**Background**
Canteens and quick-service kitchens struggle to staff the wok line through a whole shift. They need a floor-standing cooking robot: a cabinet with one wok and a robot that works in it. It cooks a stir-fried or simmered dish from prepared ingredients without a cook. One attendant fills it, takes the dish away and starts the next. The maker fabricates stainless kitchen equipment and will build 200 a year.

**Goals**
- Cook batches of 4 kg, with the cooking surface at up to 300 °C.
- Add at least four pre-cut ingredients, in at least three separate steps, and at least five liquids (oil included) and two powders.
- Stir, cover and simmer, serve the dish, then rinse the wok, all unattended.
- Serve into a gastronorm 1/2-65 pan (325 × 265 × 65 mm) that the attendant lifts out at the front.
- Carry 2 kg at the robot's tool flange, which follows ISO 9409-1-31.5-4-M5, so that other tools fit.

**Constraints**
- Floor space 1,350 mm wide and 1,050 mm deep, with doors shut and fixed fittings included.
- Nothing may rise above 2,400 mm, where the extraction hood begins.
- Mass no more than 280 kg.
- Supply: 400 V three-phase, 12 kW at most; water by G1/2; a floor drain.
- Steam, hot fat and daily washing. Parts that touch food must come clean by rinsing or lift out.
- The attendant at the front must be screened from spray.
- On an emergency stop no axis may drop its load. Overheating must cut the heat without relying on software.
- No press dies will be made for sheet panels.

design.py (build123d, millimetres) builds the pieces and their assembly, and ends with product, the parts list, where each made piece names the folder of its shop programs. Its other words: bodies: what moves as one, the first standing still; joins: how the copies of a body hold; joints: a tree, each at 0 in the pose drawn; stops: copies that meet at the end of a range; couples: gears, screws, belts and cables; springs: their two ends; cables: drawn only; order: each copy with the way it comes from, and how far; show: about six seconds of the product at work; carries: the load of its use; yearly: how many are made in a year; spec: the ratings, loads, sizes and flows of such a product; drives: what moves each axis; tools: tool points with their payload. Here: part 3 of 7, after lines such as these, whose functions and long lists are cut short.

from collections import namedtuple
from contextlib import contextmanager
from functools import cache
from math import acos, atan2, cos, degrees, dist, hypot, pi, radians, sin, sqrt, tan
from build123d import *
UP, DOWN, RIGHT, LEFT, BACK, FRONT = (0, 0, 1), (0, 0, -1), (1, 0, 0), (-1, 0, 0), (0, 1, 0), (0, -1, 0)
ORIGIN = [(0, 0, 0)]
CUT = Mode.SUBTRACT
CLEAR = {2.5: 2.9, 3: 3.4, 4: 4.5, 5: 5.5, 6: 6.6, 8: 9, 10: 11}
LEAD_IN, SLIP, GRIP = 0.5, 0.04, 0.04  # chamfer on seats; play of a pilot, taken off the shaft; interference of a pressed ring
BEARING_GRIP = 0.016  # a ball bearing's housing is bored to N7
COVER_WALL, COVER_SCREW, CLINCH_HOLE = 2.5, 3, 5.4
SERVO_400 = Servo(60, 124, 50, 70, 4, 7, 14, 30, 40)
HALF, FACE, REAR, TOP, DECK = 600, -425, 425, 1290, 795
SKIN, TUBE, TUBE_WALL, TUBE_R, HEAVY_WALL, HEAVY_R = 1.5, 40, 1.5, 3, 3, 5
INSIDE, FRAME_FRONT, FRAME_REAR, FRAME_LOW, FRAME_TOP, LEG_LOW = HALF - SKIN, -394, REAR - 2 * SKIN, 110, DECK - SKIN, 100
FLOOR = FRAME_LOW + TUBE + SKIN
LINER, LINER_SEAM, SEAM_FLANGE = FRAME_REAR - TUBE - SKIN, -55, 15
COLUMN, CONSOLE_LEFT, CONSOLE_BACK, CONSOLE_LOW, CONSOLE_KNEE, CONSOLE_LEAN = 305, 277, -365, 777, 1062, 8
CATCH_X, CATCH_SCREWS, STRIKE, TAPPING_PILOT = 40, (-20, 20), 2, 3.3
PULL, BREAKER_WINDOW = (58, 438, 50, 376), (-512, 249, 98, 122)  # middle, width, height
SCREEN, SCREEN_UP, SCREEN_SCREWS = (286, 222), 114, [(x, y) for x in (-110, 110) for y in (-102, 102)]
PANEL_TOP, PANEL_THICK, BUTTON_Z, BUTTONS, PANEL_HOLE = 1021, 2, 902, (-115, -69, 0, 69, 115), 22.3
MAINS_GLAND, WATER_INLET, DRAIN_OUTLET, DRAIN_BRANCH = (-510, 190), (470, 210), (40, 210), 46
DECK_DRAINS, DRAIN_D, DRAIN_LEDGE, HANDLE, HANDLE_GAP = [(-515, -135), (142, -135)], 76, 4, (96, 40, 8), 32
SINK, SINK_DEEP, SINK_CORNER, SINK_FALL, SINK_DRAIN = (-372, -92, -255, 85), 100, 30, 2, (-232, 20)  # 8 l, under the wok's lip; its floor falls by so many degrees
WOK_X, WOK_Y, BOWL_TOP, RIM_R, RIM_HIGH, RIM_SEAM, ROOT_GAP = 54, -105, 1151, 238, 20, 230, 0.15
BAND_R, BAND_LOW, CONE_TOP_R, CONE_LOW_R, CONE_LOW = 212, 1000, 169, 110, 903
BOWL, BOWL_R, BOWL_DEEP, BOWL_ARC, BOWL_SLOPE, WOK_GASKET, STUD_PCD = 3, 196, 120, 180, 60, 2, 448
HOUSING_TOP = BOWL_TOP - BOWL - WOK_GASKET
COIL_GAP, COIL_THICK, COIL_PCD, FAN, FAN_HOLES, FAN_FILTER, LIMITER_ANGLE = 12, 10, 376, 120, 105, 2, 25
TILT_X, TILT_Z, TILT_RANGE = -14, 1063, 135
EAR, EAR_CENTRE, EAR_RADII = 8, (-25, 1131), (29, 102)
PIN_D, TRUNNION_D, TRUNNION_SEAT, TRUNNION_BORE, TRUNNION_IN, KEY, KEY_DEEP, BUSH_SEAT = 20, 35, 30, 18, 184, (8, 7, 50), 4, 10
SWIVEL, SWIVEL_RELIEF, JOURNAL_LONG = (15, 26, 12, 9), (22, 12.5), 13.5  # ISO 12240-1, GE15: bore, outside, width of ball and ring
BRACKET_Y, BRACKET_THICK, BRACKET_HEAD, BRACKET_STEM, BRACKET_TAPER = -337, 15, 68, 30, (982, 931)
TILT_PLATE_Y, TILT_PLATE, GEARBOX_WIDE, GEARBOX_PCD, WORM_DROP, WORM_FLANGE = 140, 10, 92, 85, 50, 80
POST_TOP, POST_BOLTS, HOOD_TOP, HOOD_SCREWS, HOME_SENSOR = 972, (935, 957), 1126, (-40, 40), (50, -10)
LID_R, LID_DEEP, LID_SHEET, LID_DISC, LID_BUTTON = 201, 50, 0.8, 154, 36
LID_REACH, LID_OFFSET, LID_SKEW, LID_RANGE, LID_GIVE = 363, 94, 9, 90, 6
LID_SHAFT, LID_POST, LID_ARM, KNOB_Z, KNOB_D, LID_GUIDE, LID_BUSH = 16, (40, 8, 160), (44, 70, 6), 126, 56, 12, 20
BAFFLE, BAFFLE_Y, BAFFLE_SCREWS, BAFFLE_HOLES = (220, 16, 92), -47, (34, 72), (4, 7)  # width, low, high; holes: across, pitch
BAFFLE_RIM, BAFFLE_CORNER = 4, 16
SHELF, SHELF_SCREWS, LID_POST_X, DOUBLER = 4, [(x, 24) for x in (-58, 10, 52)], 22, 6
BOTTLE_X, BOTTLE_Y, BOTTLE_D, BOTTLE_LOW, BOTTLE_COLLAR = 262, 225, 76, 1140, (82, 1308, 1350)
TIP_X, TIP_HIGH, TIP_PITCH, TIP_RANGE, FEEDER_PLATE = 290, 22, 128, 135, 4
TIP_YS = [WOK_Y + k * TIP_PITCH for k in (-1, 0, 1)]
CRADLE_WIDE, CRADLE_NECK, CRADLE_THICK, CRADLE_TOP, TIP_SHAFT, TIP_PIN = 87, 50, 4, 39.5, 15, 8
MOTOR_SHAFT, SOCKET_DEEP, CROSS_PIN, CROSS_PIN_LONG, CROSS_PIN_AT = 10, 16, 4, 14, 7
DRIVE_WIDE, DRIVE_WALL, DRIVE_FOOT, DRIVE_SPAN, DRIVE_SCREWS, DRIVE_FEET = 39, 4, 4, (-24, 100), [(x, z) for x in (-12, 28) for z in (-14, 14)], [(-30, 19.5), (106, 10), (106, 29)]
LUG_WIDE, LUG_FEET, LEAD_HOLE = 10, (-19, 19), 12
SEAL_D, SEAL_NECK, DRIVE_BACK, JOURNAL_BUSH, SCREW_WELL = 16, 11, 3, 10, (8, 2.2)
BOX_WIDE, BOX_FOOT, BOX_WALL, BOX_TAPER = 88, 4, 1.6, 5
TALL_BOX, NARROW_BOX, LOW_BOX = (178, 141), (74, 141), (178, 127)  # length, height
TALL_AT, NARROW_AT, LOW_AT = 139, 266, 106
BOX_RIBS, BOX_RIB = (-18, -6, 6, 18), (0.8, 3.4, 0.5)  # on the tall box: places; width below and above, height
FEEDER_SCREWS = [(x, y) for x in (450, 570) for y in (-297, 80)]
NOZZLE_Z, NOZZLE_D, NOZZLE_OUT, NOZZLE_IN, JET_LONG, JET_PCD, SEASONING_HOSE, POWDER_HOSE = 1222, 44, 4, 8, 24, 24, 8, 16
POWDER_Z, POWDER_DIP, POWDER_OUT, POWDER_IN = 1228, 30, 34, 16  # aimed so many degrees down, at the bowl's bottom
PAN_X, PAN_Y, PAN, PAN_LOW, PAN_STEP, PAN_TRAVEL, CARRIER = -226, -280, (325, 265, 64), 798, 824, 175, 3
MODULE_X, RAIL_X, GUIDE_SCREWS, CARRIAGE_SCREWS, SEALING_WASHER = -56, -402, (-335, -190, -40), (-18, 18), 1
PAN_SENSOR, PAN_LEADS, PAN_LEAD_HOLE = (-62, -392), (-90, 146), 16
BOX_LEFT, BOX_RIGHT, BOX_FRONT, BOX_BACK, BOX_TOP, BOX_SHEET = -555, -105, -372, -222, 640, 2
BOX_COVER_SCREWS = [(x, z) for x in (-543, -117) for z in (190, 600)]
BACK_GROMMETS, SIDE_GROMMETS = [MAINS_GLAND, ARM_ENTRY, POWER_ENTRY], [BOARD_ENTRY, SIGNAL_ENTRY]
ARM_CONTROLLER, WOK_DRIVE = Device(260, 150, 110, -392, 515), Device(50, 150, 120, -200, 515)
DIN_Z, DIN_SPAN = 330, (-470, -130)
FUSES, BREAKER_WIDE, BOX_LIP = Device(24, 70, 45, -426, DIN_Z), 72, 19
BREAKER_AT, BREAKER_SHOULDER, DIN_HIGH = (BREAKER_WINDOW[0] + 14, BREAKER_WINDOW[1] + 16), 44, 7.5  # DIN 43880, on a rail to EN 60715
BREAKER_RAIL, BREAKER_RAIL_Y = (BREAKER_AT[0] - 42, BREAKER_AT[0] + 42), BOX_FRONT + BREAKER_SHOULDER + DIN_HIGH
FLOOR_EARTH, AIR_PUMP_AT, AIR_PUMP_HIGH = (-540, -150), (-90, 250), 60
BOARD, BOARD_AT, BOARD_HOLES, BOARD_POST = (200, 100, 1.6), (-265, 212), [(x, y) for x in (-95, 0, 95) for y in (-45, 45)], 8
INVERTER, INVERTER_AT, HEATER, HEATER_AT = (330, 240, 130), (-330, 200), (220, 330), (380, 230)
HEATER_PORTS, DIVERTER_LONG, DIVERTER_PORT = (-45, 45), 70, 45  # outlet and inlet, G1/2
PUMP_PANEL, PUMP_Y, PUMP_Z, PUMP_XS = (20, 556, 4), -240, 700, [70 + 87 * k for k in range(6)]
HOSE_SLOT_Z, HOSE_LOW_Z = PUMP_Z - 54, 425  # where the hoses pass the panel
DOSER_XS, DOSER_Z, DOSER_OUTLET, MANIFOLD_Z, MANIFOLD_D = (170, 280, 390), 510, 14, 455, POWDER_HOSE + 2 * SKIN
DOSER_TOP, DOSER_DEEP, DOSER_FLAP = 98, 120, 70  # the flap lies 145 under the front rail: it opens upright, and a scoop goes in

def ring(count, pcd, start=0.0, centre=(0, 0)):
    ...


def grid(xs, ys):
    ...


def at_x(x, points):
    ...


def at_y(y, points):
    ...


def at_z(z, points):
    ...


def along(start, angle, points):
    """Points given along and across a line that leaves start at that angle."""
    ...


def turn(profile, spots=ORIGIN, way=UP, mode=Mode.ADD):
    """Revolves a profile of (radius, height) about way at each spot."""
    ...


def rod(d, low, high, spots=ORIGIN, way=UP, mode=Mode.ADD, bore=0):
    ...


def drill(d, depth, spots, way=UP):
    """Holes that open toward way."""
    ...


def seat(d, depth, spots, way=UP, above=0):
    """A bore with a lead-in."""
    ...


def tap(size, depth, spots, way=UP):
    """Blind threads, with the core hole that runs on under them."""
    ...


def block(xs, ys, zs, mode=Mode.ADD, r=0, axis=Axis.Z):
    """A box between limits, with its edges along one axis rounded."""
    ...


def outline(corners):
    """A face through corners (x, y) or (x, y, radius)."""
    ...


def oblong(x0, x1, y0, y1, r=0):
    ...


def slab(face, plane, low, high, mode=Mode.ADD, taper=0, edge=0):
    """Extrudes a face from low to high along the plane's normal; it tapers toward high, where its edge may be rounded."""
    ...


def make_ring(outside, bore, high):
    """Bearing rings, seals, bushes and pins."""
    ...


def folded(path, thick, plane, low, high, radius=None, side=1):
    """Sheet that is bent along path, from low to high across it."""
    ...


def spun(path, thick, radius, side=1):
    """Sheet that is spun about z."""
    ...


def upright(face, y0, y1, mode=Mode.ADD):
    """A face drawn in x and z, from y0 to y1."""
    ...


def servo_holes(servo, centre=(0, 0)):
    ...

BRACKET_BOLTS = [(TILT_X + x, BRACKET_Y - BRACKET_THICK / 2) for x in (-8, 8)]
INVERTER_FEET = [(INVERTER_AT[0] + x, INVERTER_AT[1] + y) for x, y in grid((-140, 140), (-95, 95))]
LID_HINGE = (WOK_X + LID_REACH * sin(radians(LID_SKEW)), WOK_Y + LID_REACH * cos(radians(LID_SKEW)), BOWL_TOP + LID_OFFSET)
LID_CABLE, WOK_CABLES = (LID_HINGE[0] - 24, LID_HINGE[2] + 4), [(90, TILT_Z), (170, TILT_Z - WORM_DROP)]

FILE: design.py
@cache
def make_door_catch():
    """The origin is the middle of the rail's underside"""
    with BuildPart() as catch:
        block((-13, 13), (FACE + SKIN + STRIKE - FRAME_FRONT - TUBE / 2, 10), (-14, 0))
        block((-26, 26), (-10, 10), (-3, 0), r=3)
        drill(CLEAR[4], 3, at_z(0, grid(CATCH_SCREWS, [0])))
    return catch.part


@cache
def make_door_strike():
    with BuildPart() as strike:
        upright(oblong(-15, 15, -17, 1, 2), 0, STRIKE)
    return strike.part


def flush_fitting(wide, high, deep, hollow):
    """A flanged shell that clips into a door; z = 0 is the door's face."""
    x, y = wide / 2 - 5.1, high / 2 - 5.1
    slab(oblong(-wide / 2, wide / 2, -high / 2, high / 2, 3), Plane.XY, 0, 2)
    slab(oblong(-x, x, -y, y, 3.1), Plane.XY, -deep, 0)
    slab(hollow, Plane.XY, 1.5 - deep, 2, CUT)
    for s in (-1, 1):
        slab(outline([(s * x, -SKIN), (s * (x + 0.6), -SKIN), (s * x, -SKIN - 4)]), Plane.XZ, -y / 2, y / 2)


def make_door_pull():
    _, _, wide, high = PULL
    with BuildPart() as pull:
        flush_fitting(wide, high, 18, oblong(6.6 - wide / 2, wide / 2 - 6.6, 6.6 - high / 2, high / 2 - 6.6, 2))
    return pull.part


def make_breaker_window():
    _, _, wide, high = BREAKER_WINDOW
    with BuildPart() as window:
        flush_fitting(wide, high, 8, oblong(6.6 - wide / 2, wide / 2 - 6.6, 6.6 - high / 2, high / 2 - 6.6, 2))
        block((8 - wide / 2, wide / 2 - 8), (-14, high / 2 - 12), (-9, 0), CUT, 2)
        block((4 - wide / 2, wide / 2 - 4), (-20, high / 2 - 4), (2, 5), r=4)
        rod(6, 8 - wide / 2, wide / 2 - 8, [(0, high / 2 - 5, 5)], RIGHT)
        block((-10, 10), (-27, -18), (2, 8), r=2)
    return window.part


# ======== Controls


def make_screen():
    """A 10.4 inch panel computer."""
    x, y = SCREEN[0] / 2, SCREEN[1] / 2
    with BuildPart() as screen:
        slab(oblong(-x, x, -y, y, 10), Plane.XY, 0, 8, edge=2)
        slab(oblong(-124, 124, -93, 93, 4), Plane.XY, -38, 0)
        slab(oblong(12 - x, x - 12, 10 - y, y - 10, 6), Plane.XY, 7, 8, CUT)
        drill(4, 5.5, at_z(0, SCREEN_SCREWS), DOWN)
    return screen.part


def make_screen_glass():
    x, y = SCREEN[0] / 2, SCREEN[1] / 2
    with BuildPart() as glass:
        slab(oblong(12.2 - x, x - 12.2, 10.2 - y, y - 10.2, 6), Plane.XY, 7, 8)
        slab(oblong(-108, 108, -79, 79), Plane.XY, 7.7, 8, CUT)
    return glass.part


@cache
def make_panel_device(kind):
    """22 mm panel devices; z = 0 is the panel's face."""
    heads = {"lamp": [(13, 0), (13, 3), (10, 7), (0, 9)], "button": [(13, 0), (13, 2), (11, 4), (8.5, 4), (8.5, 3), (0, 3)], "socket": [(13.5, 0), (13.5, 3), (12, 5), (0, 5)],
             "capped": [(13.5, 0), (13.5, 9), (12, 11), (0, 11)], "stop": [(14.5, 0), (14.5, 10), (10, 10), (10, 18), (20, 18), (20, 26), (16, 30), (0, 32)]}
    with BuildPart() as device:
        turn([(0, -40), (9.5, -40), (9.5, -16), (11, -16), (11, 0), *heads[kind]])
        if kind == "socket":
            block((-6, 6), (-5, 5), (-8, 5), CUT)
    return device.part


def make_stop_guard():
    with BuildPart() as guard:
        turn([(PANEL_HOLE / 2, 0), (30, 0), (30, 6), (26, 24), (23.5, 24), (23.5, 2), (PANEL_HOLE / 2, 2)])
        for s in (-1, 1):
            block((-40, 40), (s * 25, s * 40), (-1, 30), CUT)
    return guard.part


def make_dust_cap():
    """The network socket's cap, hanging on its strap."""
    with BuildPart() as cap:
        rod(26, 0, 8, [(0, -54, 0)])
        block((-2, 2), (-45, -12), (0, 1))
        rod(27, 0, 1, bore=PANEL_HOLE)
    return cap.part


# ======== Wet deck and serving pan


@cache
def make_strainer():
    """Lies on its cup's ledge, flush with the sheet that it drains"""
    with BuildPart() as strainer:
        with BuildSketch():
            Circle(DRAIN_D / 2 - 0.5)
            with Locations((0, 0), *[p for p in ring(6, 20, 30) + ring(12, 38) + ring(18, 56) if abs(p[1]) > 1]):
                Circle(3, mode=CUT)
        extrude(amount=-SKIN)
    return strainer.part


@cache
def make_strainer_handle():
    """A loop whose ends lie on the strainer."""
    span, high, d = HANDLE
    half = [(HANDLE_GAP / 2, d / 2), (span / 2, d / 2), (span / 2, high)]
    with BuildPart() as handle:
        with BuildLine(Plane.XZ) as path:
            FilletPolyline(*half, *[(-x, z) for x, z in half[::-1]], radius=1.5 * d)
        with BuildSketch(Plane.YZ.offset(HANDLE_GAP / 2)):
            with Locations((0, d / 2)):
                Circle(d / 2)
        sweep(path=path.line)
    return handle.part


def sink_body(grow):
    (x0, x1, y0, y1), (x, y) = SINK, SINK_DRAIN
    flat, far = DRAIN_D / 2 + 8, y1 - y0
    with BuildPart(mode=Mode.PRIVATE) as body:
        slab(oblong(x0 - x - grow, x1 - x + grow, y0 - y - grow, y1 - y + grow, SINK_CORNER + grow), Plane.XY, -grow, SINK_DEEP - SKIN)
        turn([(0, -grow), (flat, -grow), (far, (far - flat) * tan(radians(SINK_FALL)) - grow), (far, SINK_DEEP), (0, SINK_DEEP)], mode=Mode.INTERSECT)
        fillet([edge for edge in body.edges() if edge.bounding_box().max.Z < SINK_DEEP / 2 and (edge @ 0.5).length > flat + 5], 12 + grow)
    return body.part


def make_sink():
    """Takes the wok's rinse water; the origin is its drain"""
    outside, inside = sink_body(SKIN), sink_body(0)
    with BuildPart() as sink:
        add(outside)
        add(inside, mode=CUT)
        drill(DRAIN_D, SKIN, ORIGIN)
    return sink.part


@cache
def make_drain_cup():
    r, flange = DRAIN_D / 2 - DRAIN_LEDGE, DRAIN_D / 2 + 4.5
    with BuildPart() as cup:
        turn([(r, 0), (flange, 0), (flange, -1.5), (r + 1.5, -1.5), (r + 1.5, -55), (20, -70), (20, -95), (18.5, -95), (18.5, -69), (r, -54)])
    return cup.part


def make_wash_nozzle():
    """Bulkhead elbow, check valve and fan nozzle; z = 0 is the plinth's face and -y is down."""
    aim = (cos(radians(35)), 0, sin(radians(35)))
    with BuildPart() as nozzle:
        turn([(4, -14), (6.58, -14), (6.58, 0), (10, 0), (10, 4), (6, 4), (6, 14), (4, 14)])
        block((-8, 8), (-9, 9), (12, 28), r=3, axis=Axis.Y)
        rod(12, 0, 56, [(0, 0, 20)], FRONT)
        block((-12, 12), (-40, -18), (10, 30), r=4, axis=Axis.Y)
        block((-13, 5), (-66, -48), (11, 29), r=3, axis=Axis.Y)
        turn([(0, 0), (6, 0), (6, 12), (9, 12), (9, 24), (6.5, 24), (6.5, 30), (9, 30), (9, 42), (5, 46), (4, 54), (0, 54)], [(-4, -57, 20)], aim)
    return nozzle.part


def make_pan():
    (x, y), step, top = (PAN[0] / 2, PAN[1] / 2), PAN_STEP - PAN_LOW, PAN[2]
    with BuildPart() as pan:
        slab(oblong(20.5 - x, x - 20.5, 20.5 - y, y - 20.5, 28), Plane.XY, step, 0, taper=2, edge=9)
        slab(oblong(12 - x, x - 12, 12 - y, y - 12, 34), Plane.XY, top, step, taper=2, edge=2)
        slab(oblong(-x, x, -y, y, 30), Plane.XY, top - 3, top, edge=2)
        slab(oblong(21.3 - x, x - 21.3, 21.3 - y, y - 21.3, 27.2), Plane.XY, step + 1, 0.8, CUT, 2, 8)
        slab(oblong(12.8 - x, x - 12.8, 12.8 - y, y - 12.8, 33.2), Plane.XY, top, step + 0.8, CUT, 2, 1.2)
    return pan.part


def carrier_screws():
    return [(MODULE_X - PAN_X, y) for y in CARRIAGE_SCREWS] + [(RAIL_X - PAN_X, y) for y in CARRIAGE_SCREWS]


def make_pan_carrier():
    x, y = PAN[0] / 2, PAN[1] / 2
    with BuildPart() as carrier:
        slab(oblong(RAIL_X - PAN_X - 20, MODULE_X - PAN_X + 20, 2 - y, y - 2, 14), Plane.XY, -CARRIER, 0)
        slab(oblong(19.5 - x, x - 19.5, 19.5 - y, y - 19.5, 29), Plane.XY, -CARRIER, 0, CUT)
        drill(CLEAR[5], CARRIER, at_z(0, carrier_screws()))
        drill(CLEAR[4], CARRIER, [(PAN_SENSOR[0] - PAN_X, PAN_SENSOR[1] - PAN_Y, 0)])
    return carrier.part


@cache
def make_guide(motor):
    """A rail from the deck; with a motor, a sealed lead-screw module."""
    half = 17 if motor else 10
    with BuildPart() as guide:
        block((-half, half), (-400, 30), (0, 16))
        for s in (-1, 1):
            block((s * half, s * (half - 2)), (-400, 30), (8, 12), CUT)
        for y in (PAN_Y - 30, PAN_Y + PAN_TRAVEL + 40):
            block((-half, half), (y - 10, y), (16, 21))
        if motor:
            block((-17, 17), (30, 100), (0, 36), r=4, axis=Axis.Y)
        drill(5, 8, at_z(0, grid([0], GUIDE_SCREWS)), DOWN)
    return guide.part


@cache
def make_carriage(motor):
    half, top = 17 if motor else 10, PAN_STEP - CARRIER - DECK
    with BuildPart() as carriage:
        block((-half - 5, half + 5), (-30, 30), (6, top))
        block((-half - 0.05, half + 0.05), (-30, 30), (0, 16.05), CUT)
        for s in (-1, 1):
            block((s * (half + 1), s * (half - 1.95)), (-30, 30), (8.05, 11.95))
        drill(5, 8, at_z(top, grid([0], CARRIAGE_SCREWS)))
    return carriage.part


def make_pan_sensor():
    with BuildPart() as sensor:
        block((-9, 14), (-12, 12), (0, 20), r=2)
        drill(4, 8, ORIGIN, DOWN)
    return sensor.part


# ======== Wok: z = 0 is the floor, the axis the wok's own


def bowl_profile():
    """Corners of the cooking surface, and the radii at them."""
    low = BOWL_TOP - BOWL_DEEP
    return [(0, low), (BOWL_R - BOWL_DEEP / tan(radians(BOWL_SLOPE)), low), (BOWL_R, BOWL_TOP), (RIM_SEAM, BOWL_TOP)], [BOWL_ARC, 6]


def under_bowl(depth, angle):
    """Radius and level of a place that deep under the cooking surface, at an angle of its arc."""
    x, z = bowl_profile()[0][1]
    centre = (x - BOWL_ARC * tan(radians(BOWL_SLOPE / 2)), z + BOWL_ARC)
    return along(centre, angle - 90, [(BOWL_ARC + depth, 0)])[0]


def limiter_seat():
    """Mouth and way of the limiter probe's hole in the coil's former, under the bowl's hottest ring"""
    a = radians(LIMITER_ANGLE)
    return [(0, *under_bowl(BOWL + COIL_GAP + COIL_THICK, LIMITER_ANGLE))], (0, sin(a), -cos(a))


def dish(inner, outer, hole, until):
    """A shell under the cooking surface, between two depths, up to an angle of its arc."""
    at = under_bowl
    with BuildSketch(Plane.XZ, mode=Mode.PRIVATE) as section:
        with BuildLine():
            Polyline(at(inner, 0), (hole, at(inner, 0)[1]), (hole, at(outer, 0)[1]), at(outer, 0))
            ThreePointArc(at(outer, 0), at(outer, until / 2), at(outer, until))
            Line(at(outer, until), at(inner, until))
            ThreePointArc(at(inner, until), at(inner, until / 2), at(inner, 0))
        make_face()
    revolve(section.sketch, Axis.Z)


def make_bowl():
    path, radii = bowl_profile()
    with BuildPart() as bowl:
        spun(path, BOWL, radii, -1)
    return bowl.part


HOUSING_PATH = [(0, CONE_LOW), (CONE_LOW_R, CONE_LOW), (CONE_TOP_R, BAND_LOW), (BAND_R, BAND_LOW), (BAND_R, HOUSING_TOP - SKIN), (RIM_R - 4, HOUSING_TOP - SKIN)]
RIM_PATH = [(RIM_SEAM + ROOT_GAP, BOWL_TOP), (RIM_R, BOWL_TOP), (RIM_R, BOWL_TOP - RIM_HIGH)]
FAN_SCREWS, WOK_EARTH, WOK_STUDS, COIL_LEGS = grid(*[(-FAN_HOLES / 2, FAN_HOLES / 2)] * 2), ring(1, COIL_PCD, 180)[0], ring(9, STUD_PCD), ring(3, COIL_PCD, 30)
# 3800 mm2 in and 5300 mm2 out pass 70 m3/h at the fan's 60 Pa; the coil's 400 W warm that by 17 K.
AIR_INLETS = ring(16, 52) + ring(22, 70) + ring(28, 88) + ring(34, 106)

AIR_OUTLETS = [p for p in ring(72, COIL_PCD) if all(dist(p, q) > 1 for q in (*COIL_LEGS, WOK_EARTH))]
# Studs, the coil's legs, the fan's screws, the earth nut, and the cooling air's ways in and out, too fine for a finger
HOUSING_HOLES = [(CLEAR[5], at_z(HOUSING_TOP - SKIN, WOK_STUDS) + at_z(BAND_LOW, COIL_LEGS)), (CLEAR[4], at_z(CONE_LOW, FAN_SCREWS)),
                 (CLINCH_HOLE, at_z(BAND_LOW, [WOK_EARTH])), (7, at_z(CONE_LOW, AIR_INLETS)), (10, at_z(BAND_LOW, AIR_OUTLETS))]


def trunnion_holes():
    return [(d + 0.2, (TILT_X - WOK_X, s * (BAND_R - 4), TILT_Z), (0, s, 0)) for s, d in ((-1, PIN_D), (1, TRUNNION_D))]


def make_wok_housing():
    with BuildPart() as housing:
        spun(HOUSING_PATH, SKIN, 3)
        for d, spots in HOUSING_HOLES:
            drill(d, SKIN, spots, DOWN)
        for d, mouth, way in trunnion_holes():
            drill(d, 22, [mouth], way)
    return housing.part


def make_rim_ring():
    """The drip skirt: butt-welded to the bowl's edge all round and ground flush, so that the pour crosses no joint."""
    with BuildPart() as rim:
        spun(RIM_PATH, BOWL, BOWL, -1)
    return rim.part


@cache
def make_weld_stud():
    with BuildPart() as stud:
        turn([(0, 0), (3.25, 0), (3.25, 1), (2.5, 1), (2.5, 12), (0, 12)])
    return stud.part


def make_wok_gasket():
    """Drawn as the nuts squeeze it, from 2.5 to 2"""
    with BuildPart() as gasket:
        rod(2 * RIM_R - 13, 0, WOK_GASKET, bore=2 * BAND_R + 4)
        drill(7, WOK_GASKET, at_z(WOK_GASKET, WOK_STUDS))
    return gasket.part


def make_coil():
    """Litz wire and ferrite bars on a concave former with three legs"""
    with BuildPart() as coil:
        rod(14, BAND_LOW + SKIN, 1075, at_z(0, COIL_LEGS))
        for a in range(0, 360, 120):
            slab(outline(along((0, 0), a + 30, [(150, -7), (COIL_PCD / 2, -7), (COIL_PCD / 2, 7), (150, 7)])), Plane.XY, 1035, 1075)
        with BuildPart(mode=CUT):
            dish(-60, BOWL + COIL_GAP, 0, 60)
        dish(BOWL + COIL_GAP, BOWL + COIL_GAP + COIL_THICK, 8, 48)
        drill(5, 12, at_z(BAND_LOW + SKIN, COIL_LEGS), DOWN)
        drill(16, COIL_THICK + 1, *limiter_seat())
    return coil.part


def make_insulation():
    with BuildPart() as mat:
        dish(BOWL + 0.5, BOWL + COIL_GAP, 14, 52)
        rod(24, -COIL_GAP, COIL_GAP, [(0, *under_bowl(BOWL + COIL_GAP / 2, LIMITER_ANGLE))], mode=CUT)
    return mat.part


@cache
def make_thermistor():
    """Sprung against the bowl; z = 0 is the underside of the coil's former"""
    with BuildPart() as probe:
        turn([(0, -12), (5, -12), (5, -2), (11, -2), (11, 0), (8, 0), (8, COIL_THICK + COIL_GAP), (0, COIL_THICK + COIL_GAP)])
    return probe.part


def make_fan():
    with BuildPart() as fan:
        block((-FAN / 2, FAN / 2), (-FAN / 2, FAN / 2), (0, 25), r=6)
        rod(FAN - 4, 0, 25, mode=CUT, bore=42)
        for a in range(0, 180, 45):
            slab(outline(along((0, 0), a, [(-59, -2), (59, -2), (59, 2), (-59, 2)])), Plane.XY, 20, 25)
        drill(4, 12, at_z(0, FAN_SCREWS), DOWN)
    return fan.part


def make_fan_filter():
    with BuildPart() as frame:
        block((-FAN / 2, FAN / 2), (-FAN / 2, FAN / 2), (-FAN_FILTER, 0), r=6)
        drill(FAN - 5, FAN_FILTER, ORIGIN)
        for a in (0, 90):
            slab(outline(along((0, 0), a, [(-59, -1.5), (59, -1.5), (59, 1.5), (-59, 1.5)])), Plane.XY, -FAN_FILTER, -1)
        drill(CLEAR[4], FAN_FILTER, at_z(0, FAN_SCREWS))
    return frame.part


def ear(hole):
    """The curved plate that carries the wok on a trunnion; the origin is the tilt axis."""
    (x, z), (inner, outer) = (EAR_CENTRE[0] - TILT_X, EAR_CENTRE[1] - TILT_Z), EAR_RADII
    with BuildPart() as plate:
        with BuildSketch(Plane.XZ):
            with Locations((x, z)):
                Circle(outer)
                Circle(inner, mode=CUT)
            add(oblong(x + 1, 200, -200, z - 1), mode=Mode.INTERSECT)
            Circle(30)
        extrude(amount=EAR / 2, both=True)
        drill(hole + 0.2, EAR, [(0, EAR / 2, 0)], BACK)
    return plate.part


def make_front_ear():
    return ear(PIN_D)


def make_rear_ear():
    return ear(TRUNNION_D)


PIN_LONG = WOK_Y - BRACKET_Y + BUSH_SEAT + 1 - TRUNNION_IN


def make_front_trunnion():
    """z = 0 is its inner end. The journal is cut after welding, in line with the rear trunnion, and floats in its bearing"""
    r, journal, shoulder = PIN_D / 2, (SWIVEL[0] - SLIP) / 2, PIN_LONG - JOURNAL_LONG
    with BuildPart() as pin:
        turn([(0, 0), (r - LEAD_IN, 0), (r, LEAD_IN), (r, shoulder), (journal, shoulder), (journal, PIN_LONG - LEAD_IN), (journal - LEAD_IN, PIN_LONG), (0, PIN_LONG)])
    return pin.part


def make_swivel_bearing():
    """z = 0 is its middle; ball and ring are drawn as one"""
    bore, outside, ball, wide = SWIVEL
    with BuildPart() as bearing:
        rod(outside + BEARING_GRIP, -wide / 2, wide / 2, bore=bore)
        rod(bore + 3.4, -ball / 2, ball / 2, bore=bore)
    return bearing.part


GEARBOX_Y = TILT_PLATE_Y + TILT_PLATE
KEY_AT = GEARBOX_Y + GEARBOX_WIDE / 2 - WOK_Y - TRUNNION_IN


def make_rear_trunnion():
    """Hollow for the coil's leads, with a keyway toward +x and a thread for the locknut"""
    start, end = KEY_AT - GEARBOX_WIDE / 2, KEY_AT + GEARBOX_WIDE / 2
    body, r, bore = TRUNNION_D / 2, (TRUNNION_SEAT - SLIP) / 2, TRUNNION_BORE / 2
    with BuildPart() as shaft:
        turn([(bore, 0), (body - LEAD_IN, 0), (body, LEAD_IN), (body, start - 1), (body - 1, start), (r, start), (r, end - 3), (r - 1.2, end - 3), (r - 1.2, end), (r, end), (r, end + 8), (r - 1, end + 9), (bore, end + 9)])
        with BuildSketch(Plane.YZ.offset(TRUNNION_SEAT / 2 - KEY_DEEP)):
            with Locations((0, KEY_AT)):
                SlotOverall(KEY[2], KEY[0], rotation=90)
        extrude(amount=5, mode=CUT)
    return shaft.part


def make_key():
    with BuildPart() as key:
        with BuildSketch():
            SlotOverall(KEY[2], KEY[0])
        extrude(amount=KEY[1])
    return key.part


def bracket_feet():
    return [(x - TILT_X, y - BRACKET_Y, DECK - TILT_Z) for x, y in BRACKET_BOLTS]


def make_wok_bracket():
    """The origin is the tilt axis on its back face; the self-aligning bearing sits in a blind bore. Its foot is bedded in sealant."""
    head, stem, (z0, z1) = BRACKET_HEAD / 2, BRACKET_STEM / 2, (z - TILT_Z for z in BRACKET_TAPER)
    with BuildPart() as bracket:
        with BuildSketch(Plane.XZ):
            add(outline([(-stem, DECK - TILT_Z), (stem, DECK - TILT_Z), (stem, z1, 40), (head, z0, 40), (head, 0), (-head, 0), (-head, z0, 40), (-stem, z1, 40)]))
            Circle(head)
        extrude(amount=BRACKET_THICK)
        seat(SWIVEL[1], BUSH_SEAT, ORIGIN, BACK)
        drill(*SWIVEL_RELIEF, ORIGIN, BACK)
        tap(6, 14, bracket_feet(), DOWN)
    return bracket.part


def make_tilt_plate():
    """Carries the worm gearbox and the trunnion's seal; the origin is the tilt axis on its front face"""
    top, low = HOOD_TOP - SKIN - TILT_Z, POST_BOLTS[0] - 14 - TILT_Z
    with BuildPart() as plate:
        upright(outline([(-22, low, 4), (22, low, 4), (60, -60, 10), (60, top, 4), (-60, top, 4), (-60, -60, 10)]), 0, TILT_PLATE)
        seat(TRUNNION_D + 12, 7, ORIGIN, FRONT)
        drill(TRUNNION_D + 4, TILT_PLATE, ORIGIN, FRONT)
        drill(CLEAR[8], TILT_PLATE, at_y(0, ring(4, GEARBOX_PCD, 45)), FRONT)
        drill(8, TILT_PLATE, at_y(0, [(0, z - TILT_Z) for z in POST_BOLTS] + [HOME_SENSOR]), FRONT)
        tap(4, 8, [(x, TILT_PLATE / 2, top) for x in HOOD_SCREWS])
    return plate.part


def make_gearbox_case():
    """Size 50 worm reducer; the origin is its output's axis on the mounting face"""
    worm = [(0, GEARBOX_WIDE / 2, -WORM_DROP)]
    with BuildPart() as case:
        upright(oblong(-44, 44, -84, 58, 14), 0, GEARBOX_WIDE)
        upright(oblong(-60, 60, -84, -18, 8), 8, GEARBOX_WIDE - 8)
        block((60, WORM_FLANGE), (14, GEARBOX_WIDE - 14), (-WORM_DROP - 32, -WORM_DROP + 32), r=5, axis=Axis.X)
        rod(45.06, 0, GEARBOX_WIDE, way=BACK, mode=CUT)
        rod(78, GEARBOX_WIDE / 2 - 12.05, GEARBOX_WIDE / 2 + 12.05, way=BACK, mode=CUT)
        rod(23.06, -45, WORM_FLANGE - 3, worm, RIGHT, CUT)
        rod(SERVO_400.pilot, WORM_FLANGE - 3, WORM_FLANGE, worm, RIGHT, CUT)
        drill(8, 12, at_y(0, ring(4, GEARBOX_PCD, 45)), FRONT)
        drill(SERVO_400.screw, 10, at_x(WORM_FLANGE, servo_holes(SERVO_400, worm[0][1:])), RIGHT)
    return case.part


def make_gearbox_wheel():
    with BuildPart() as wheel:
        rod(45, 0, GEARBOX_WIDE, way=BACK)
        rod(76.5, GEARBOX_WIDE / 2 - 12, GEARBOX_WIDE / 2 + 12, way=BACK)
        rod(TRUNNION_SEAT, 0, GEARBOX_WIDE, way=BACK, mode=CUT)
        block((-KEY[0] / 2, KEY[0] / 2), (0, GEARBOX_WIDE), (0, TRUNNION_SEAT / 2 + 3.3), CUT)
    return wheel.part


def make_gearbox_worm():
    """z = 0 is the motor's flange."""
    with BuildPart() as worm:
        rod(23, 3.1, WORM_FLANGE + 44.9)
        rod(SERVO_400.shaft, 0, 34, mode=CUT)
        block((SERVO_400.shaft / 2 - 0.5, 8), (-4, 4), (4.5, 34))
    return worm.part


def make_proximity_switch():
    with BuildPart() as switch:
        turn([(0, -14), (4, -14), (4, 0), (6.5, 0), (6.5, 4), (4, 4), (4, 24), (0, 24)])
    return switch.part


def make_tilt_hood():
    left, right, low = TILT_X - 76, TILT_X + 226, 968
    with BuildPart() as hood:
        folded([(TILT_PLATE_Y - 4, low), (TILT_PLATE_Y - 4, HOOD_TOP), (LINER - 1, HOOD_TOP)], SKIN, Plane.YZ, left + 4, right - 4, side=-1)
        folded([(left, low), (left, HOOD_TOP), (right, HOOD_TOP), (right, low)], SKIN, Plane.XZ, 1 - LINER, -TILT_PLATE_Y, side=-1)
        upright(oblong(TILT_X - 42, TILT_X + 60, 900, TILT_Z + 42, 10), 100, TILT_PLATE_Y, CUT)
        drill(CLEAR[4], SKIN, [(TILT_X + x, TILT_PLATE_Y + TILT_PLATE / 2, HOOD_TOP) for x in HOOD_SCREWS])
    return hood.part


# ======== Small drive, shared by the lid and the tippers: its shaft points to -y from the housing's face


@cache
def make_gearmotor():
    with BuildPart() as motor:
        block((-19.5, 38.5), (DRIVE_WALL, DRIVE_WALL + 29), (-19.5, 19.5), r=4, axis=Axis.Y)
        rod(30, 38, 82, [(0, DRIVE_WALL + 15.5, 4)], RIGHT)
        rod(MOTOR_SHAFT + 0.04, 0, DRIVE_WALL + 26, way=BACK, mode=CUT)
        rod(17, DRIVE_WALL + 7.95, DRIVE_WALL + 18.05, way=BACK, mode=CUT)
        drill(4, 8, at_y(DRIVE_WALL, DRIVE_SCREWS), FRONT)
    return motor.part


@cache
def make_gearmotor_shaft():
    with BuildPart() as shaft:
        rod(MOTOR_SHAFT - 0.03, -15, DRIVE_WALL + 25, way=BACK)
        rod(16, DRIVE_WALL + 8, DRIVE_WALL + 18, way=BACK)
        drill(CROSS_PIN, MOTOR_SHAFT, [(0, -1 - CROSS_PIN_AT, MOTOR_SHAFT / 2)])
    return shaft.part


def drive_shell(front, wall, top, radii):
    """The housing's outside or inside."""
    (x0, x1), low = DRIVE_SPAN, -TIP_HIGH
    with BuildPart(mode=Mode.PRIVATE) as shell:
        upright(outline([(x0 + wall, low), (x1 - wall, low), (x1 - wall, top, radii[1]), (x0 + wall, top, radii[0])]), front, DRIVE_WIDE - wall)
    return shell.part


def drive_room():
    """Room for the gearmotor, and the slot through which its shaft comes in."""
    with BuildPart(mode=Mode.PRIVATE) as room:
        add(drive_shell(DRIVE_WALL, DRIVE_BACK, 20, (3, 7)))
        block((-SEAL_NECK / 2, SEAL_NECK / 2), (0, DRIVE_WALL), (-TIP_HIGH, 0))
    return room.part


DRIVE_LEAD = [(DRIVE_SPAN[1], DRIVE_WIDE / 2, 4)]
# Across, deep, mouths and way of the holes for the lead's grommet and for the feet's screws.
DRIVE_HOLES = [(LEAD_HOLE, DRIVE_BACK, DRIVE_LEAD, RIGHT), (CLEAR[4], DRIVE_FOOT, at_z(-TIP_HIGH, DRIVE_FEET), DOWN)]


@cache
def drive_casting():
    (x0, x1), low = DRIVE_SPAN, -TIP_HIGH
    with BuildPart() as casting:
        add(drive_shell(0, 0, 23, (6, 10)))
        slab(oblong(x0 - 12, x0 + 2.5, 12, 27, 2), Plane.XY, low, low + DRIVE_FOOT)
        slab(oblong(x1 - 2.5, x1 + 12, 3, DRIVE_WIDE - 3, 2), Plane.XY, low, low + DRIVE_FOOT)
        add(drive_room(), mode=CUT)
    return casting.part


@cache
def make_drive_housing():
    """Aluminium, for the wok's heat and the gearmotor's torque; its open side is bedded in silicone."""
    with BuildPart() as housing:
        add(drive_casting())
        drill(SEAL_D, DRIVE_WALL, ORIGIN, FRONT)
        drill(*SCREW_WELL, at_y(0, DRIVE_SCREWS), FRONT)
        drill(CLEAR[4], DRIVE_WALL, at_y(0, DRIVE_SCREWS), FRONT)
        for hole in DRIVE_HOLES:
            drill(*hole)
        drill(JOURNAL_BUSH, DRIVE_BACK, [(0, DRIVE_WIDE, 0)], BACK)
    return housing.part


def seal_hollow():
    """The bore, which narrows to a lip on the shaft."""
    lip = MOTOR_SHAFT / 2 - 0.02
    with BuildPart(mode=Mode.PRIVATE) as hollow:
        turn([(0, 0), (lip + 1.5, 0), (lip + 1.2, 2), (lip, DRIVE_WALL - 1), (lip, DRIVE_WALL), (0, DRIVE_WALL)])
    return hollow.part


@cache
def make_drive_seal():
    """Pushed over the gearmotor's shaft, it shuts the housing's slot against steam and fat; drawn squeezed."""
    half, hollow = (SEAL_NECK + GRIP) / 2, seal_hollow()
    with BuildPart() as seal:
        with BuildSketch():
            Circle((SEAL_D + GRIP) / 2)
            add(oblong(-half, half, -TIP_HIGH, 0))
        extrude(amount=DRIVE_WALL)
        add(hollow, mode=CUT)
    return seal.part


@cache
def make_pivot_lug():
    low, foot = -TIP_HIGH, DRIVE_FOOT - TIP_HIGH
    with BuildPart() as lug:
        upright(outline([(-26, low), (26, low), (26, foot), (12, foot, 2), (12, 12, 11), (-12, 12, 11), (-12, foot, 2), (-26, foot)]), -LUG_WIDE, 0)
        drill(TIP_PIN + 0.25, LUG_WIDE, ORIGIN, BACK)
        drill(CLEAR[4], DRIVE_FOOT, at_z(foot, grid(LUG_FEET, [-LUG_WIDE / 2])))
    return lug.part


def drive_shaft(d, length):
    """z = 0 faces the gearmotor; a spring pin goes through socket and shaft, and the far end runs on a journal."""
    r, pin = d / 2, TIP_PIN / 2 - 0.02
    with BuildPart() as shaft:
        turn([(0, 0), (r - LEAD_IN, 0), (r, LEAD_IN), (r, length), (pin, length), (pin, length + 4), (pin - LEAD_IN, length + 4.5), (0, length + 4.5)])
        drill(MOTOR_SHAFT, SOCKET_DEEP, ORIGIN, DOWN)
        drill(CROSS_PIN, d, [(r, 0, CROSS_PIN_AT)], RIGHT)
    return shaft.part


# ======== Lid: the origin is its hinge, x along it; the lid stands open, toward -y

LID_PATH = [(0, LID_DEEP), (LID_DISC / 2 + 6, LID_DEEP), (122, LID_DEEP - 5), (131, LID_DEEP - 11), (166, LID_DEEP - 23), (181, 7), (190, 7), (194, LID_SHEET), (LID_R, LID_SHEET)]
LID_RADII = [20, 8, 8, 24, 3, 2, 2]
LID_BOSS_BASE, THREAD_RELIEF, CLEAR_CENTRE = 8, 2.5, 8.4


def make_lid():
    with BuildPart() as lid:
        spun(LID_PATH, LID_SHEET, LID_RADII, -1)
        drill(CLEAR_CENTRE, LID_SHEET, [(0, 0, LID_DEEP)])
    return lid.part


def make_lid_disc():
    with BuildPart() as disc:
        rod(LID_DISC, 0, SKIN, bore=CLEAR_CENTRE)
    return disc.part


def make_lid_button():
    r = LID_BUTTON / 2
    with BuildPart() as button:
        turn([(0, -12), (3.3, -12), (4, -11.3), (4, -THREAD_RELIEF), (3.1, -THREAD_RELIEF), (3.1, 0), (r, 0), (r, 4), (r - 2, 7), (6, 9), (0, 9)])
    return button.part


def lid_guide_end():
    return LID_OFFSET - LID_DEEP + LID_SHAFT / 2


def make_lid_boss():
    """Stands on the lid and slides in the arm's bush"""
    r, end = (LID_GUIDE - 0.06) / 2, lid_guide_end()
    with BuildPart() as part:
        turn([(0, 0), (15, 0), (15, LID_BOSS_BASE), (8, LID_BOSS_BASE), (8, end - LID_BUSH - LID_GIVE), (r, end - LID_BUSH - LID_GIVE), (r, end - LEAD_IN), (r - LEAD_IN, end), (0, end)])
        tap(8, 12, ORIGIN, DOWN)
        tap(6, 12, [(0, 0, end)])
    return part.part


def make_lid_bush():
    thick = LID_ARM[2]
    with BuildPart() as bush:
        turn([(LID_GUIDE / 2, LEAD_IN), (LID_GUIDE / 2 + LEAD_IN, 0), (12, 0), (12, LID_BUSH - thick), (9.02, LID_BUSH - thick), (9.02, LID_BUSH - LEAD_IN), (8.5, LID_BUSH), (LID_GUIDE / 2, LID_BUSH)])
    return bush.part


def make_lid_arm():
    (narrow, wide, thick), y = LID_ARM, LID_SHAFT / 2
    with BuildPart() as arm:
        upright(outline([(-wide / 2, KNOB_Z - 31, 3), (wide / 2, KNOB_Z - 31, 3), (wide / 2, KNOB_Z + 42, 8), (narrow / 2, KNOB_Z + 70, 30), (narrow / 2 - 4, LID_REACH + 18, 16), (4 - narrow / 2, LID_REACH + 18, 16), (-narrow / 2, KNOB_Z + 70, 30), (-wide / 2, KNOB_Z + 42, 8)]), y - thick, y)
        drill(18, thick, [(0, y, LID_REACH)], BACK)
        drill(CLEAR[8], thick, [(0, y, KNOB_Z)], BACK)
        drill(6.1, thick, [(0, y, KNOB_Z + 20)], BACK)
    return arm.part


def make_lid_post_bar():
    (wide, thick, high), y = LID_POST, LID_SHAFT / 2
    with BuildPart() as post:
        upright(oblong(-wide / 2, wide / 2, -8, high, 3), y, y + thick)
        drill(8, thick, [(0, y, KNOB_Z)], FRONT)
        drill(6, thick, [(0, y, KNOB_Z + 20)], FRONT)
        drill(4, thick, [(0, y, z) for z in BAFFLE_SCREWS], FRONT)
    return post.part


def make_lid_shaft():
    return drive_shaft(LID_SHAFT, LID_POST[0] + 6)


def make_lid_knob():
    """Undone, it frees lid and arm for washing."""
    r = KNOB_D / 2
    with BuildPart() as knob:
        turn([(0, -14), (3.3, -14), (4, -13.3), (4, -THREAD_RELIEF), (3.1, -THREAD_RELIEF), (3.1, 0), (r, 0), (r, 9), (r - 2, 11), (17, 11), (16, 8), (0, 8)])
    return knob.part


def make_baffle():
    """Keeps spray off the lid's drive."""
    (wide, low, high), (d, pitch) = BAFFLE, BAFFLE_HOLES
    rows = [(x * pitch + k % 2 * pitch / 2, low + 13 + k * 6) for k in range(10) for x in range(-14, 15 - k % 2)]
    holes = [(x, z) for x, z in rows if min(hypot(x, z - s) for s in BAFFLE_SCREWS) > 7.5]
    with BuildPart() as baffle:
        rim = outline([(-wide / 2, low, 3), (wide / 2, low, 3), (wide / 2, high, BAFFLE_CORNER), (-wide / 2, high, BAFFLE_CORNER)]).face().outer_wire()
        upright(Face(rim, [Wire.make_circle(d / 2, Plane((x, z, 0))) for x, z in holes]), BAFFLE_Y - 1, BAFFLE_Y)
        drill(CLEAR[4], 1, [(0, BAFFLE_Y, z) for z in BAFFLE_SCREWS], BACK)
    return baffle.part


def make_baffle_rim():
    """A bright rod round the baffle's sides and top."""
    (wide, low, high), r = BAFFLE, BAFFLE_RIM / 2
    with BuildPart() as rim:
        with BuildLine(Plane.XZ) as path:
            FilletPolyline((r - wide / 2, low), (r - wide / 2, high - r), (wide / 2 - r, high - r), (wide / 2 - r, low), radius=BAFFLE_CORNER - r)
        with BuildSketch(Plane.XY.offset(low)):
            with Locations((r - wide / 2, 0)):
                Circle(r)
        sweep(path=path.line)
    return rim.part


def lid_drive_feet():
    """Where the lid's drive and lug are screwed down, in the hinge's frame."""
    half = LID_POST[0] / 2 + 4
    return [(-half - y, x) for x, y in DRIVE_FEET] + [(half + LUG_WIDE / 2, x) for x in LUG_FEET]


def make_lid_shelf():
    """Screwed to the liner; drawn square to the cabinet, under the hinge"""
    back = LINER - LID_HINGE[1]
    front = along((0, 0), -LID_SKEW, [(-66, -37), (-30, -37), (-24, -14), (16, -14), (20, -27), (40, -27)])
    with BuildPart() as shelf:
        slab(outline([(*p, 2) for p in front] + [(64, back - 20), (-70, back - 20)]), Plane.XY, -SHELF, 0)
        folded([(back - 20, -SHELF), (back, -SHELF), (back, 36)], SHELF, Plane.YZ, -70, 64, radius=4)
        drill(4, SHELF, at_z(0, along((0, 0), -LID_SKEW, lid_drive_feet())))
        drill(CLEAR[4], SHELF, at_y(back, SHELF_SCREWS), BACK)
        drill(LEAD_HOLE, SHELF, [(LID_CABLE[0] - LID_HINGE[0], back, LID_CABLE[1] - LID_HINGE[2] + TIP_HIGH)], BACK)
    return shelf.part


# ======== Dispenser


def make_bottle_collar():
    d, low, high = BOTTLE_COLLAR
    return make_ring(d, d - 4, high - low)


def make_collar_stay():
    d, low, high = BOTTLE_COLLAR
    with BuildPart() as stay:
        block((0, 2), (-16, 16), (TOP - 40, high - 2), r=3, axis=Axis.X)
    return stay.part


def make_dispenser_bottle():
    r, neck, top = BOTTLE_D / 2, BOTTLE_COLLAR[1] - BOTTLE_LOW, BOTTLE_COLLAR[2] - BOTTLE_LOW
    waist = [(r, neck - 18), (r - 6, neck - 11), (r - 6, neck - 3), (r, neck + 2)]
    with BuildPart() as bottle:
        turn([(0, 0), (r - 5, 0), (r, 5), *waist, (r, top), (r + 3, top), (r + 3, top + 3), (14, top + 4), (14, top + 12), (12, top + 12), (12, top + 2), (r - 1.5, top), *[(u - 1.5, z) for u, z in waist[::-1]], (r - 1.5, 6), (r - 6, 1.5), (0, 1.5)])
    return bottle.part


def make_dispenser_pump():
    with BuildPart() as pump:
        turn([(14, 0), (20, 0), (20, 7), (15, 12), (7, 13), (7, 34), (16, 36), (18, 44), (14, 48), (0, 48), (0, 8), (14, 8)])
        rod(9, 0, 34, [(0, 0, 41)], (-0.6, -0.8, 0))
    return pump.part


# ======== Box tippers: the origin is a cradle's axis, in its middle


def box_foot(size):
    """Half the length and half the width of a box at its bottom."""
    length, high = size
    return length / 2 - high * tan(radians(BOX_TAPER)), BOX_WIDE / 2 - TALL_BOX[1] * tan(radians(BOX_TAPER))


def box_body(size, wall):
    (x, y), high = box_foot(size), size[1]
    grow = high * tan(radians(BOX_TAPER)) - wall
    with BuildPart(mode=Mode.PRIVATE) as body:
        slab(oblong(-x - grow, x + grow, -y - grow, y + grow, 19 - wall), Plane.XY, high, wall, taper=BOX_TAPER)
    return body.part


def ingredient_box(size, ribs=()):
    """Its foot slides under the heads of the cradle's studs."""
    x, y = box_foot(size)
    with BuildPart() as box:
        add(box_body(size, 0))
        slab(oblong(-x, x, -y - BOX_FOOT, y + BOX_FOOT, 4), Plane.XY, 0, BOX_WALL)
        for at in ribs:
            ends = zip(BOX_RIB, (y + BOX_RIB[2], BOX_WIDE / 2 + BOX_RIB[2]), (0, size[1]))
            loft([Pos(at, 0, z) * oblong(-wide / 2, wide / 2, -half, half).face() for wide, half, z in ends])
        add(box_body(size, BOX_WALL), mode=CUT)
    return box.part


@cache
def make_tall_box():
    return ingredient_box(TALL_BOX, BOX_RIBS)


@cache
def make_narrow_box():
    return ingredient_box(NARROW_BOX)


@cache
def make_low_box():
    return ingredient_box(LOW_BOX)


STUD_Y = box_foot(TALL_BOX)[1] + BOX_FOOT + 2.8
FRONT_STUDS = grid((TALL_AT - 55, TALL_AT + 55, NARROW_AT - 13, NARROW_AT + 13), (-STUD_Y, STUD_Y)) + [(TALL_AT - box_foot(TALL_BOX)[0] - 6, 0)]
REAR_STUDS = grid((LOW_AT - 55, LOW_AT + 55), (-STUD_Y, STUD_Y)) + [(LOW_AT - box_foot(LOW_BOX)[0] - 6, 0)]


def cradle(length, studs, windows):
    """Its neck is bent down to the shaft, so that the tipped box reaches over the bowl."""
    half, neck = CRADLE_WIDE / 2 - 0.5, 30
    with BuildPart() as plate:
        folded([(TIP_SHAFT / 2, -6), (TIP_SHAFT / 2, CRADLE_TOP), (neck, CRADLE_TOP)], CRADLE_THICK, Plane.XZ, -CRADLE_NECK / 2, CRADLE_NECK / 2, side=-1)
        slab(outline([(neck, -half, 4), (length, -half, 14), (length, half, 14), (neck, half, 4)]), Plane.XY, CRADLE_TOP - CRADLE_THICK, CRADLE_TOP)
        for x0, x1 in windows:
            block((x0, x1), (-26, 26), (0, CRADLE_TOP), CUT, 10)
        drill(4, CRADLE_THICK, at_z(CRADLE_TOP, studs))
    return plate.part


def make_front_cradle():
    return cradle(302, FRONT_STUDS, [(68, 220), (248, 288)])


@cache
def make_rear_cradle():
    return cradle(190, REAR_STUDS, [(52, 170)])


@cache
def make_cradle_shaft():
    return drive_shaft(TIP_SHAFT, CRADLE_WIDE)


@cache
def make_cradle_stud():
    gap = BOX_WALL + 0.3
    with BuildPart() as stud:
        turn([(0, -CRADLE_THICK), (1.6, -CRADLE_THICK), (1.99, 0.4 - CRADLE_THICK), (1.99, 0), (2.5, 0), (2.5, gap), (5.5, gap), (5.5, gap + 2), (4.5, gap + 3), (0, gap + 3)])
    return stud.part


def feeder_feet():
    """Where the tippers' housings and the rear lug are screwed on from below."""
    side = CRADLE_WIDE / 2 + 1
    return [(TIP_X + x, y - side - v) for y in TIP_YS for x, v in DRIVE_FEET] + [(TIP_X + x, TIP_YS[2] + side + LUG_WIDE / 2) for x in LUG_FEET]


def make_feeder_plate():
    y0, y1 = TIP_YS[0] - 90, TIP_YS[2] + 68
    with BuildPart() as plate:
        slab(oblong(TIP_X - 37, HALF - 14, y0, y1, 8), Plane.XY, TOP, TOP + FEEDER_PLATE)
        for y in TIP_YS:
            block((200, COLUMN), (y - 44, y + 44), (TOP, TOP + 9), CUT, 2)  # the cradle swings through here
        drill(4, FEEDER_PLATE, at_z(TOP + FEEDER_PLATE, feeder_feet()))
        drill(CLEAR[4], FEEDER_PLATE, at_z(TOP + FEEDER_PLATE, FEEDER_SCREWS))
    return plate.part


# ======== Seasoning, water and electrics


SPOUT_BORES = ring(6, JET_PCD) + [(0, 0)]
POWDER_WAY = (-cos(radians(POWDER_DIP)), 0, -sin(radians(POWDER_DIP)))


def make_liquid_spout():
    """Welded into the column's wall; it holds six seasoning jets round the water jet. z points into the bay."""
    r = NOZZLE_D / 2
    with BuildPart() as spout:
        turn([(0, -NOZZLE_IN), (r - 3 - LEAD_IN, -NOZZLE_IN), (r - 3, LEAD_IN - NOZZLE_IN), (r - 3, 0), (r, 0), (r, NOZZLE_OUT - 1), (r - 1, NOZZLE_OUT), (0, NOZZLE_OUT)])
        drill(8, NOZZLE_OUT + NOZZLE_IN, at_z(NOZZLE_OUT, SPOUT_BORES))
    return spout.part


@cache
def make_jet(bore):
    """A barb, an M8 thread and a body whose check valve cuts the jet off without a drip."""
    thread = NOZZLE_OUT + NOZZLE_IN
    with BuildPart() as jet:
        turn([(0, -JET_LONG), (2.3, -JET_LONG), (2.9, 4 - JET_LONG), (2.5, 4 - JET_LONG), (2.5, -thread), (4, -thread), (4, 0), (5, 0), (5, JET_LONG - 5), (0, JET_LONG - 5)])
        with BuildSketch(Plane.XY.offset(JET_LONG)):
            RegularPolygon(3.5, 6, major_radius=False)
        extrude(amount=-5)
        drill(bore, 2 * JET_LONG, [(0, 0, JET_LONG)])
    return jet.part


def make_powder_spout():
    """A tube welded aslant through the column's wall; the hose is pushed through it."""
    return make_ring(MANIFOLD_D, POWDER_HOSE, POWDER_IN + POWDER_OUT)


def pump_screws(x):
    return [(x - 26, PUMP_Z), (x + 26, PUMP_Z)]


def doser_screws(x):
    return [(x + u, DOSER_Z + DOSER_TOP + 14) for u in (-20, 20)]


BLOWER_SCREWS = [(DOSER_XS[0] - 100, MANIFOLD_Z + z) for z in (5, 45)]
PUMP_SCREWS, DOSER_SCREWS = [p for x in PUMP_XS for p in pump_screws(x)], [p for x in DOSER_XS for p in doser_screws(x)]


def make_pump_panel():
    x0, x1, thick = PUMP_PANEL
    with BuildPart() as panel:
        upright(oblong(x0, x1, FLOOR, FRAME_TOP), PUMP_Y, PUMP_Y + thick)
        for z0, z1 in ((FLOOR + 40, HOSE_LOW_Z + 15), (HOSE_SLOT_Z - 10, HOSE_SLOT_Z + 14)):
            upright(oblong(x0 + 25, x1 - 25, z0, z1, 10), PUMP_Y, PUMP_Y + thick, CUT)
        drill(38, thick, at_y(PUMP_Y, [(x, PUMP_Z) for x in PUMP_XS]), FRONT)
        drill(4, thick, at_y(PUMP_Y, PUMP_SCREWS + DOSER_SCREWS), FRONT)
        drill(CLEAR[4], thick, at_y(PUMP_Y, BLOWER_SCREWS), FRONT)
    return panel.part


@cache
def make_pump():
    with BuildPart() as pump:
        block((-32, 32), (-21, 21), (0, 3), r=8)
        turn([(0, -52), (18, -52), (18, 0), (20, 0), (20, 24), (17, 28), (0, 28)])
        rod(6, 0, 26, [(x, 0, 16) for x in (-10, 10)], FRONT)
        drill(CLEAR[4], 3, [(x, 0, 3) for x in (-26, 26)])
    return pump.part


@cache
def make_doser():
    """A canister with its filling flap, a pocketed metering wheel and its gearmotor; z = 0 lies on the panel."""
    hinge_at = DOSER_DEEP - DOSER_FLAP
    with BuildPart() as doser:
        slab(outline([(-16, -24), (16, -24), (42, 30), (42, DOSER_TOP, 4), (-42, DOSER_TOP, 4), (-42, 30)]), Plane.XY, 0, DOSER_DEEP)
        block((-37, 37), (DOSER_TOP, DOSER_TOP + 2), (hinge_at, DOSER_DEEP + 5))
        rod(5, -37, 37, [(0, DOSER_TOP + 1, hinge_at)], RIGHT)
        block((-30, 30), (DOSER_TOP - 6, DOSER_TOP + 21), (0, 3), r=4)
        rod(DOSER_OUTLET, 24, DOSER_Z - MANIFOLD_Z - 4.5, [(0, 0, 50)], FRONT, bore=11)
        rod(30, DOSER_DEEP, DOSER_DEEP + 45, [(0, -4, 0)])
        drill(CLEAR[4], 3, at_z(3, [(x, z - DOSER_Z) for x, z in doser_screws(0)]))
    return doser.part


MANIFOLD_SPAN = (DOSER_XS[0] - 62, DOSER_XS[-1] + 45)


def make_powder_manifold():
    """The blower's air sweeps each dose through it at 10 m/s, into the hose that is sealed in its end; z runs along it."""
    x0, x1 = MANIFOLD_SPAN
    with BuildPart() as tube:
        rod(MANIFOLD_D, 0, x1 - x0, bore=MANIFOLD_D - 2 * SKIN)
        drill(DOSER_OUTLET, 12, [(0, MANIFOLD_D / 2, x - x0) for x in DOSER_XS], BACK)
    return tube.part


def make_blower():
    x = BLOWER_SCREWS[0][0]
    with BuildPart() as blower:
        rod(80, 0, 68, [(0, 25, 0)])
        rod(30, 0, MANIFOLD_SPAN[0] - x + 12, [(0, 0, 50)], RIGHT)
        rod(MANIFOLD_D, MANIFOLD_SPAN[0] - x, 99, [(0, 0, 50)], RIGHT, CUT)
        drill(4, 8, [(0, z - MANIFOLD_Z, 0) for _, z in BLOWER_SCREWS], DOWN)
    return blower.part


@cache
def make_canister(wide):
    """A seasoning bottle or the oil tank, with the cap that takes the dip tube."""
    with BuildPart() as can:
        slab(oblong(-wide / 2, wide / 2, -60, 60, 14), Plane.XY, 0, 220, edge=10)
        rod(40, 220, 244)
        slab(oblong(1.2 - wide / 2, wide / 2 - 1.2, -58.8, 58.8, 13), Plane.XY, 1.2, 218.8, CUT, edge=9)
        drill(SEASONING_HOSE + 1, 30, [(0, 0, 244)])
    return can.part

def make_water_heater():
    d, high = HEATER
    with BuildPart() as tank:
        turn([(0, 0), (d / 2, 0), (d / 2, high - 20), (d / 2 - 20, high), (0, high)])
        rod(20.96, high, high + 25, [(x, 0, 0) for x in HEATER_PORTS], bore=13)
        block((-35, 35), (-d / 2 - 25, 0), (40, 130), r=5)
        drill(5, 10, at_z(0, ring(3, 160, 90)), DOWN)
    return tank.part


@cache
def make_bulkhead(d, bore, outside):
    """A flanged fitting with a thread that passes the back panel; z = 0 is the panel's outside."""
    with BuildPart() as fitting:
        turn([(bore / 2, -22), (d / 2, -22), (d / 2, 0), (d / 2 + 5, 0), (d / 2 + 5, 5), (outside / 2, 5), (outside / 2, 26), (bore / 2, 26)])
    return fitting.part


def make_water_valve():
    """Screws onto the inlet and clamps it to the panel."""
    with BuildPart() as valve:
        rod(30, 0, 70)
        block((-17, 17), (10, 55), (22, 56), r=4, axis=Axis.Y)
        drill(20.96, 22, ORIGIN, DOWN)
        drill(12, 70, ORIGIN, DOWN)
    return valve.part


def make_diverter_valve():
    """Screws onto the heater's outlet. At rest it leads up to the wash nozzle; powered, sideways to the water jet over the dish."""
    with BuildPart() as valve:
        rod(30, 0, DIVERTER_LONG)
        rod(16, 0, 25, [(0, 0, DIVERTER_PORT)], FRONT)
        block((-55, -10), (-17, 17), (26, 60), r=4, axis=Axis.X)
        drill(20.96, 15, ORIGIN, DOWN)
        drill(8, DIVERTER_LONG, ORIGIN, DOWN)
        drill(8, 25, [(0, -25, DIVERTER_PORT)], FRONT)
    return valve.part


def make_air_pump():
    """Keeps the tool coupling under a little pressure."""
    with BuildPart() as pump:
        block((-28, 28), (-52, 52), (0, AIR_PUMP_HIGH - 10), r=8)
        rod(7, AIR_PUMP_HIGH - 10, AIR_PUMP_HIGH, bore=4)
        drill(5, 10, at_z(0, ring(2, 80, 90)), DOWN)
    return pump.part


def make_drain_branch():
    """Screws onto the outlet, clamps it to the panel and takes both hoses."""
    sockets = [(s * DRAIN_BRANCH, 0, 0) for s in (-1, 1)]
    with BuildPart() as branch:
        rod(58, 0, 30)
        block((-46, 46), (-24, 24), (30, 66), r=20)
        rod(42, 66, 100, sockets)
        drill(47.8, 22, ORIGIN, DOWN)
        drill(36, 60, ORIGIN, DOWN)
        rod(36, 36, 100, sockets, mode=CUT)
    return branch.part


def make_deck_gland():
    r = PAN_LEAD_HOLE / 2
    with BuildPart() as gland:
        turn([(4.5, -8), (r, -8), (r, 0), (11, 0), (11, 4), (9.5, 4), (9.5, 22), (4.5, 22)])
    return gland.part


def make_inverter():
    x, y, high = INVERTER[0] / 2, INVERTER[1] / 2, INVERTER[2]
    with BuildPart() as unit:
        block((-x, x), (-y, y), (0, high), r=5)
        for k in range(12):
            block((-110 + 19 * k, -100 + 19 * k), (-y, y), (5, 45), CUT)
        block((-60, 60), (-20, 20), (high, high + 18), r=2)
        drill(5, 10, [(u - INVERTER_AT[0], v - INVERTER_AT[1], 0) for u, v in INVERTER_FEET], DOWN)
    return unit.part


def device_screws(device):
    return [(device.x + s * (device.wide / 2 - 12), device.z + s * (device.high / 2 + 7)) for s in (-1, 1)]


DIN_SCREWS = [(DIN_SPAN[0] + 10, DIN_Z), (DIN_SPAN[1] - 10, DIN_Z)]
BREAKER_SCREWS = [(BREAKER_RAIL[0] + 10, BREAKER_AT[1]), (BREAKER_RAIL[1] - 10, BREAKER_AT[1])]
BOARD_POSTS = [(BOARD_AT[0] + x, BOARD_AT[1] + z) for x, z in BOARD_HOLES]
EARTH_STUD = (-490, 330)
BOX_NUTS = device_screws(ARM_CONTROLLER) + device_screws(WOK_DRIVE) + DIN_SCREWS + [EARTH_STUD]


def make_control_box():
    """Back, sides and the lips that the cover is screwed to."""
    with BuildPart() as box:
        folded([(BOX_LEFT + BOX_LIP, BOX_FRONT), (BOX_LEFT, BOX_FRONT), (BOX_LEFT, BOX_BACK), (BOX_RIGHT, BOX_BACK), (BOX_RIGHT, BOX_FRONT), (BOX_RIGHT - BOX_LIP, BOX_FRONT)], BOX_SHEET, Plane.XY, FLOOR + BOX_SHEET, BOX_TOP, side=-1)
        drill(CLINCH_HOLE, BOX_SHEET, at_y(BOX_BACK, BOX_NUTS), BACK)
        drill(4.2, BOX_SHEET, at_y(BOX_BACK, BOARD_POSTS), BACK)
        drill(40, BOX_SHEET, at_y(BOX_BACK, BACK_GROMMETS), BACK)
        drill(40, BOX_SHEET, at_x(BOX_RIGHT, SIDE_GROMMETS), RIGHT)
        drill(CLINCH_HOLE, BOX_SHEET, at_y(BOX_FRONT, BOX_COVER_SCREWS), FRONT)
    return box.part
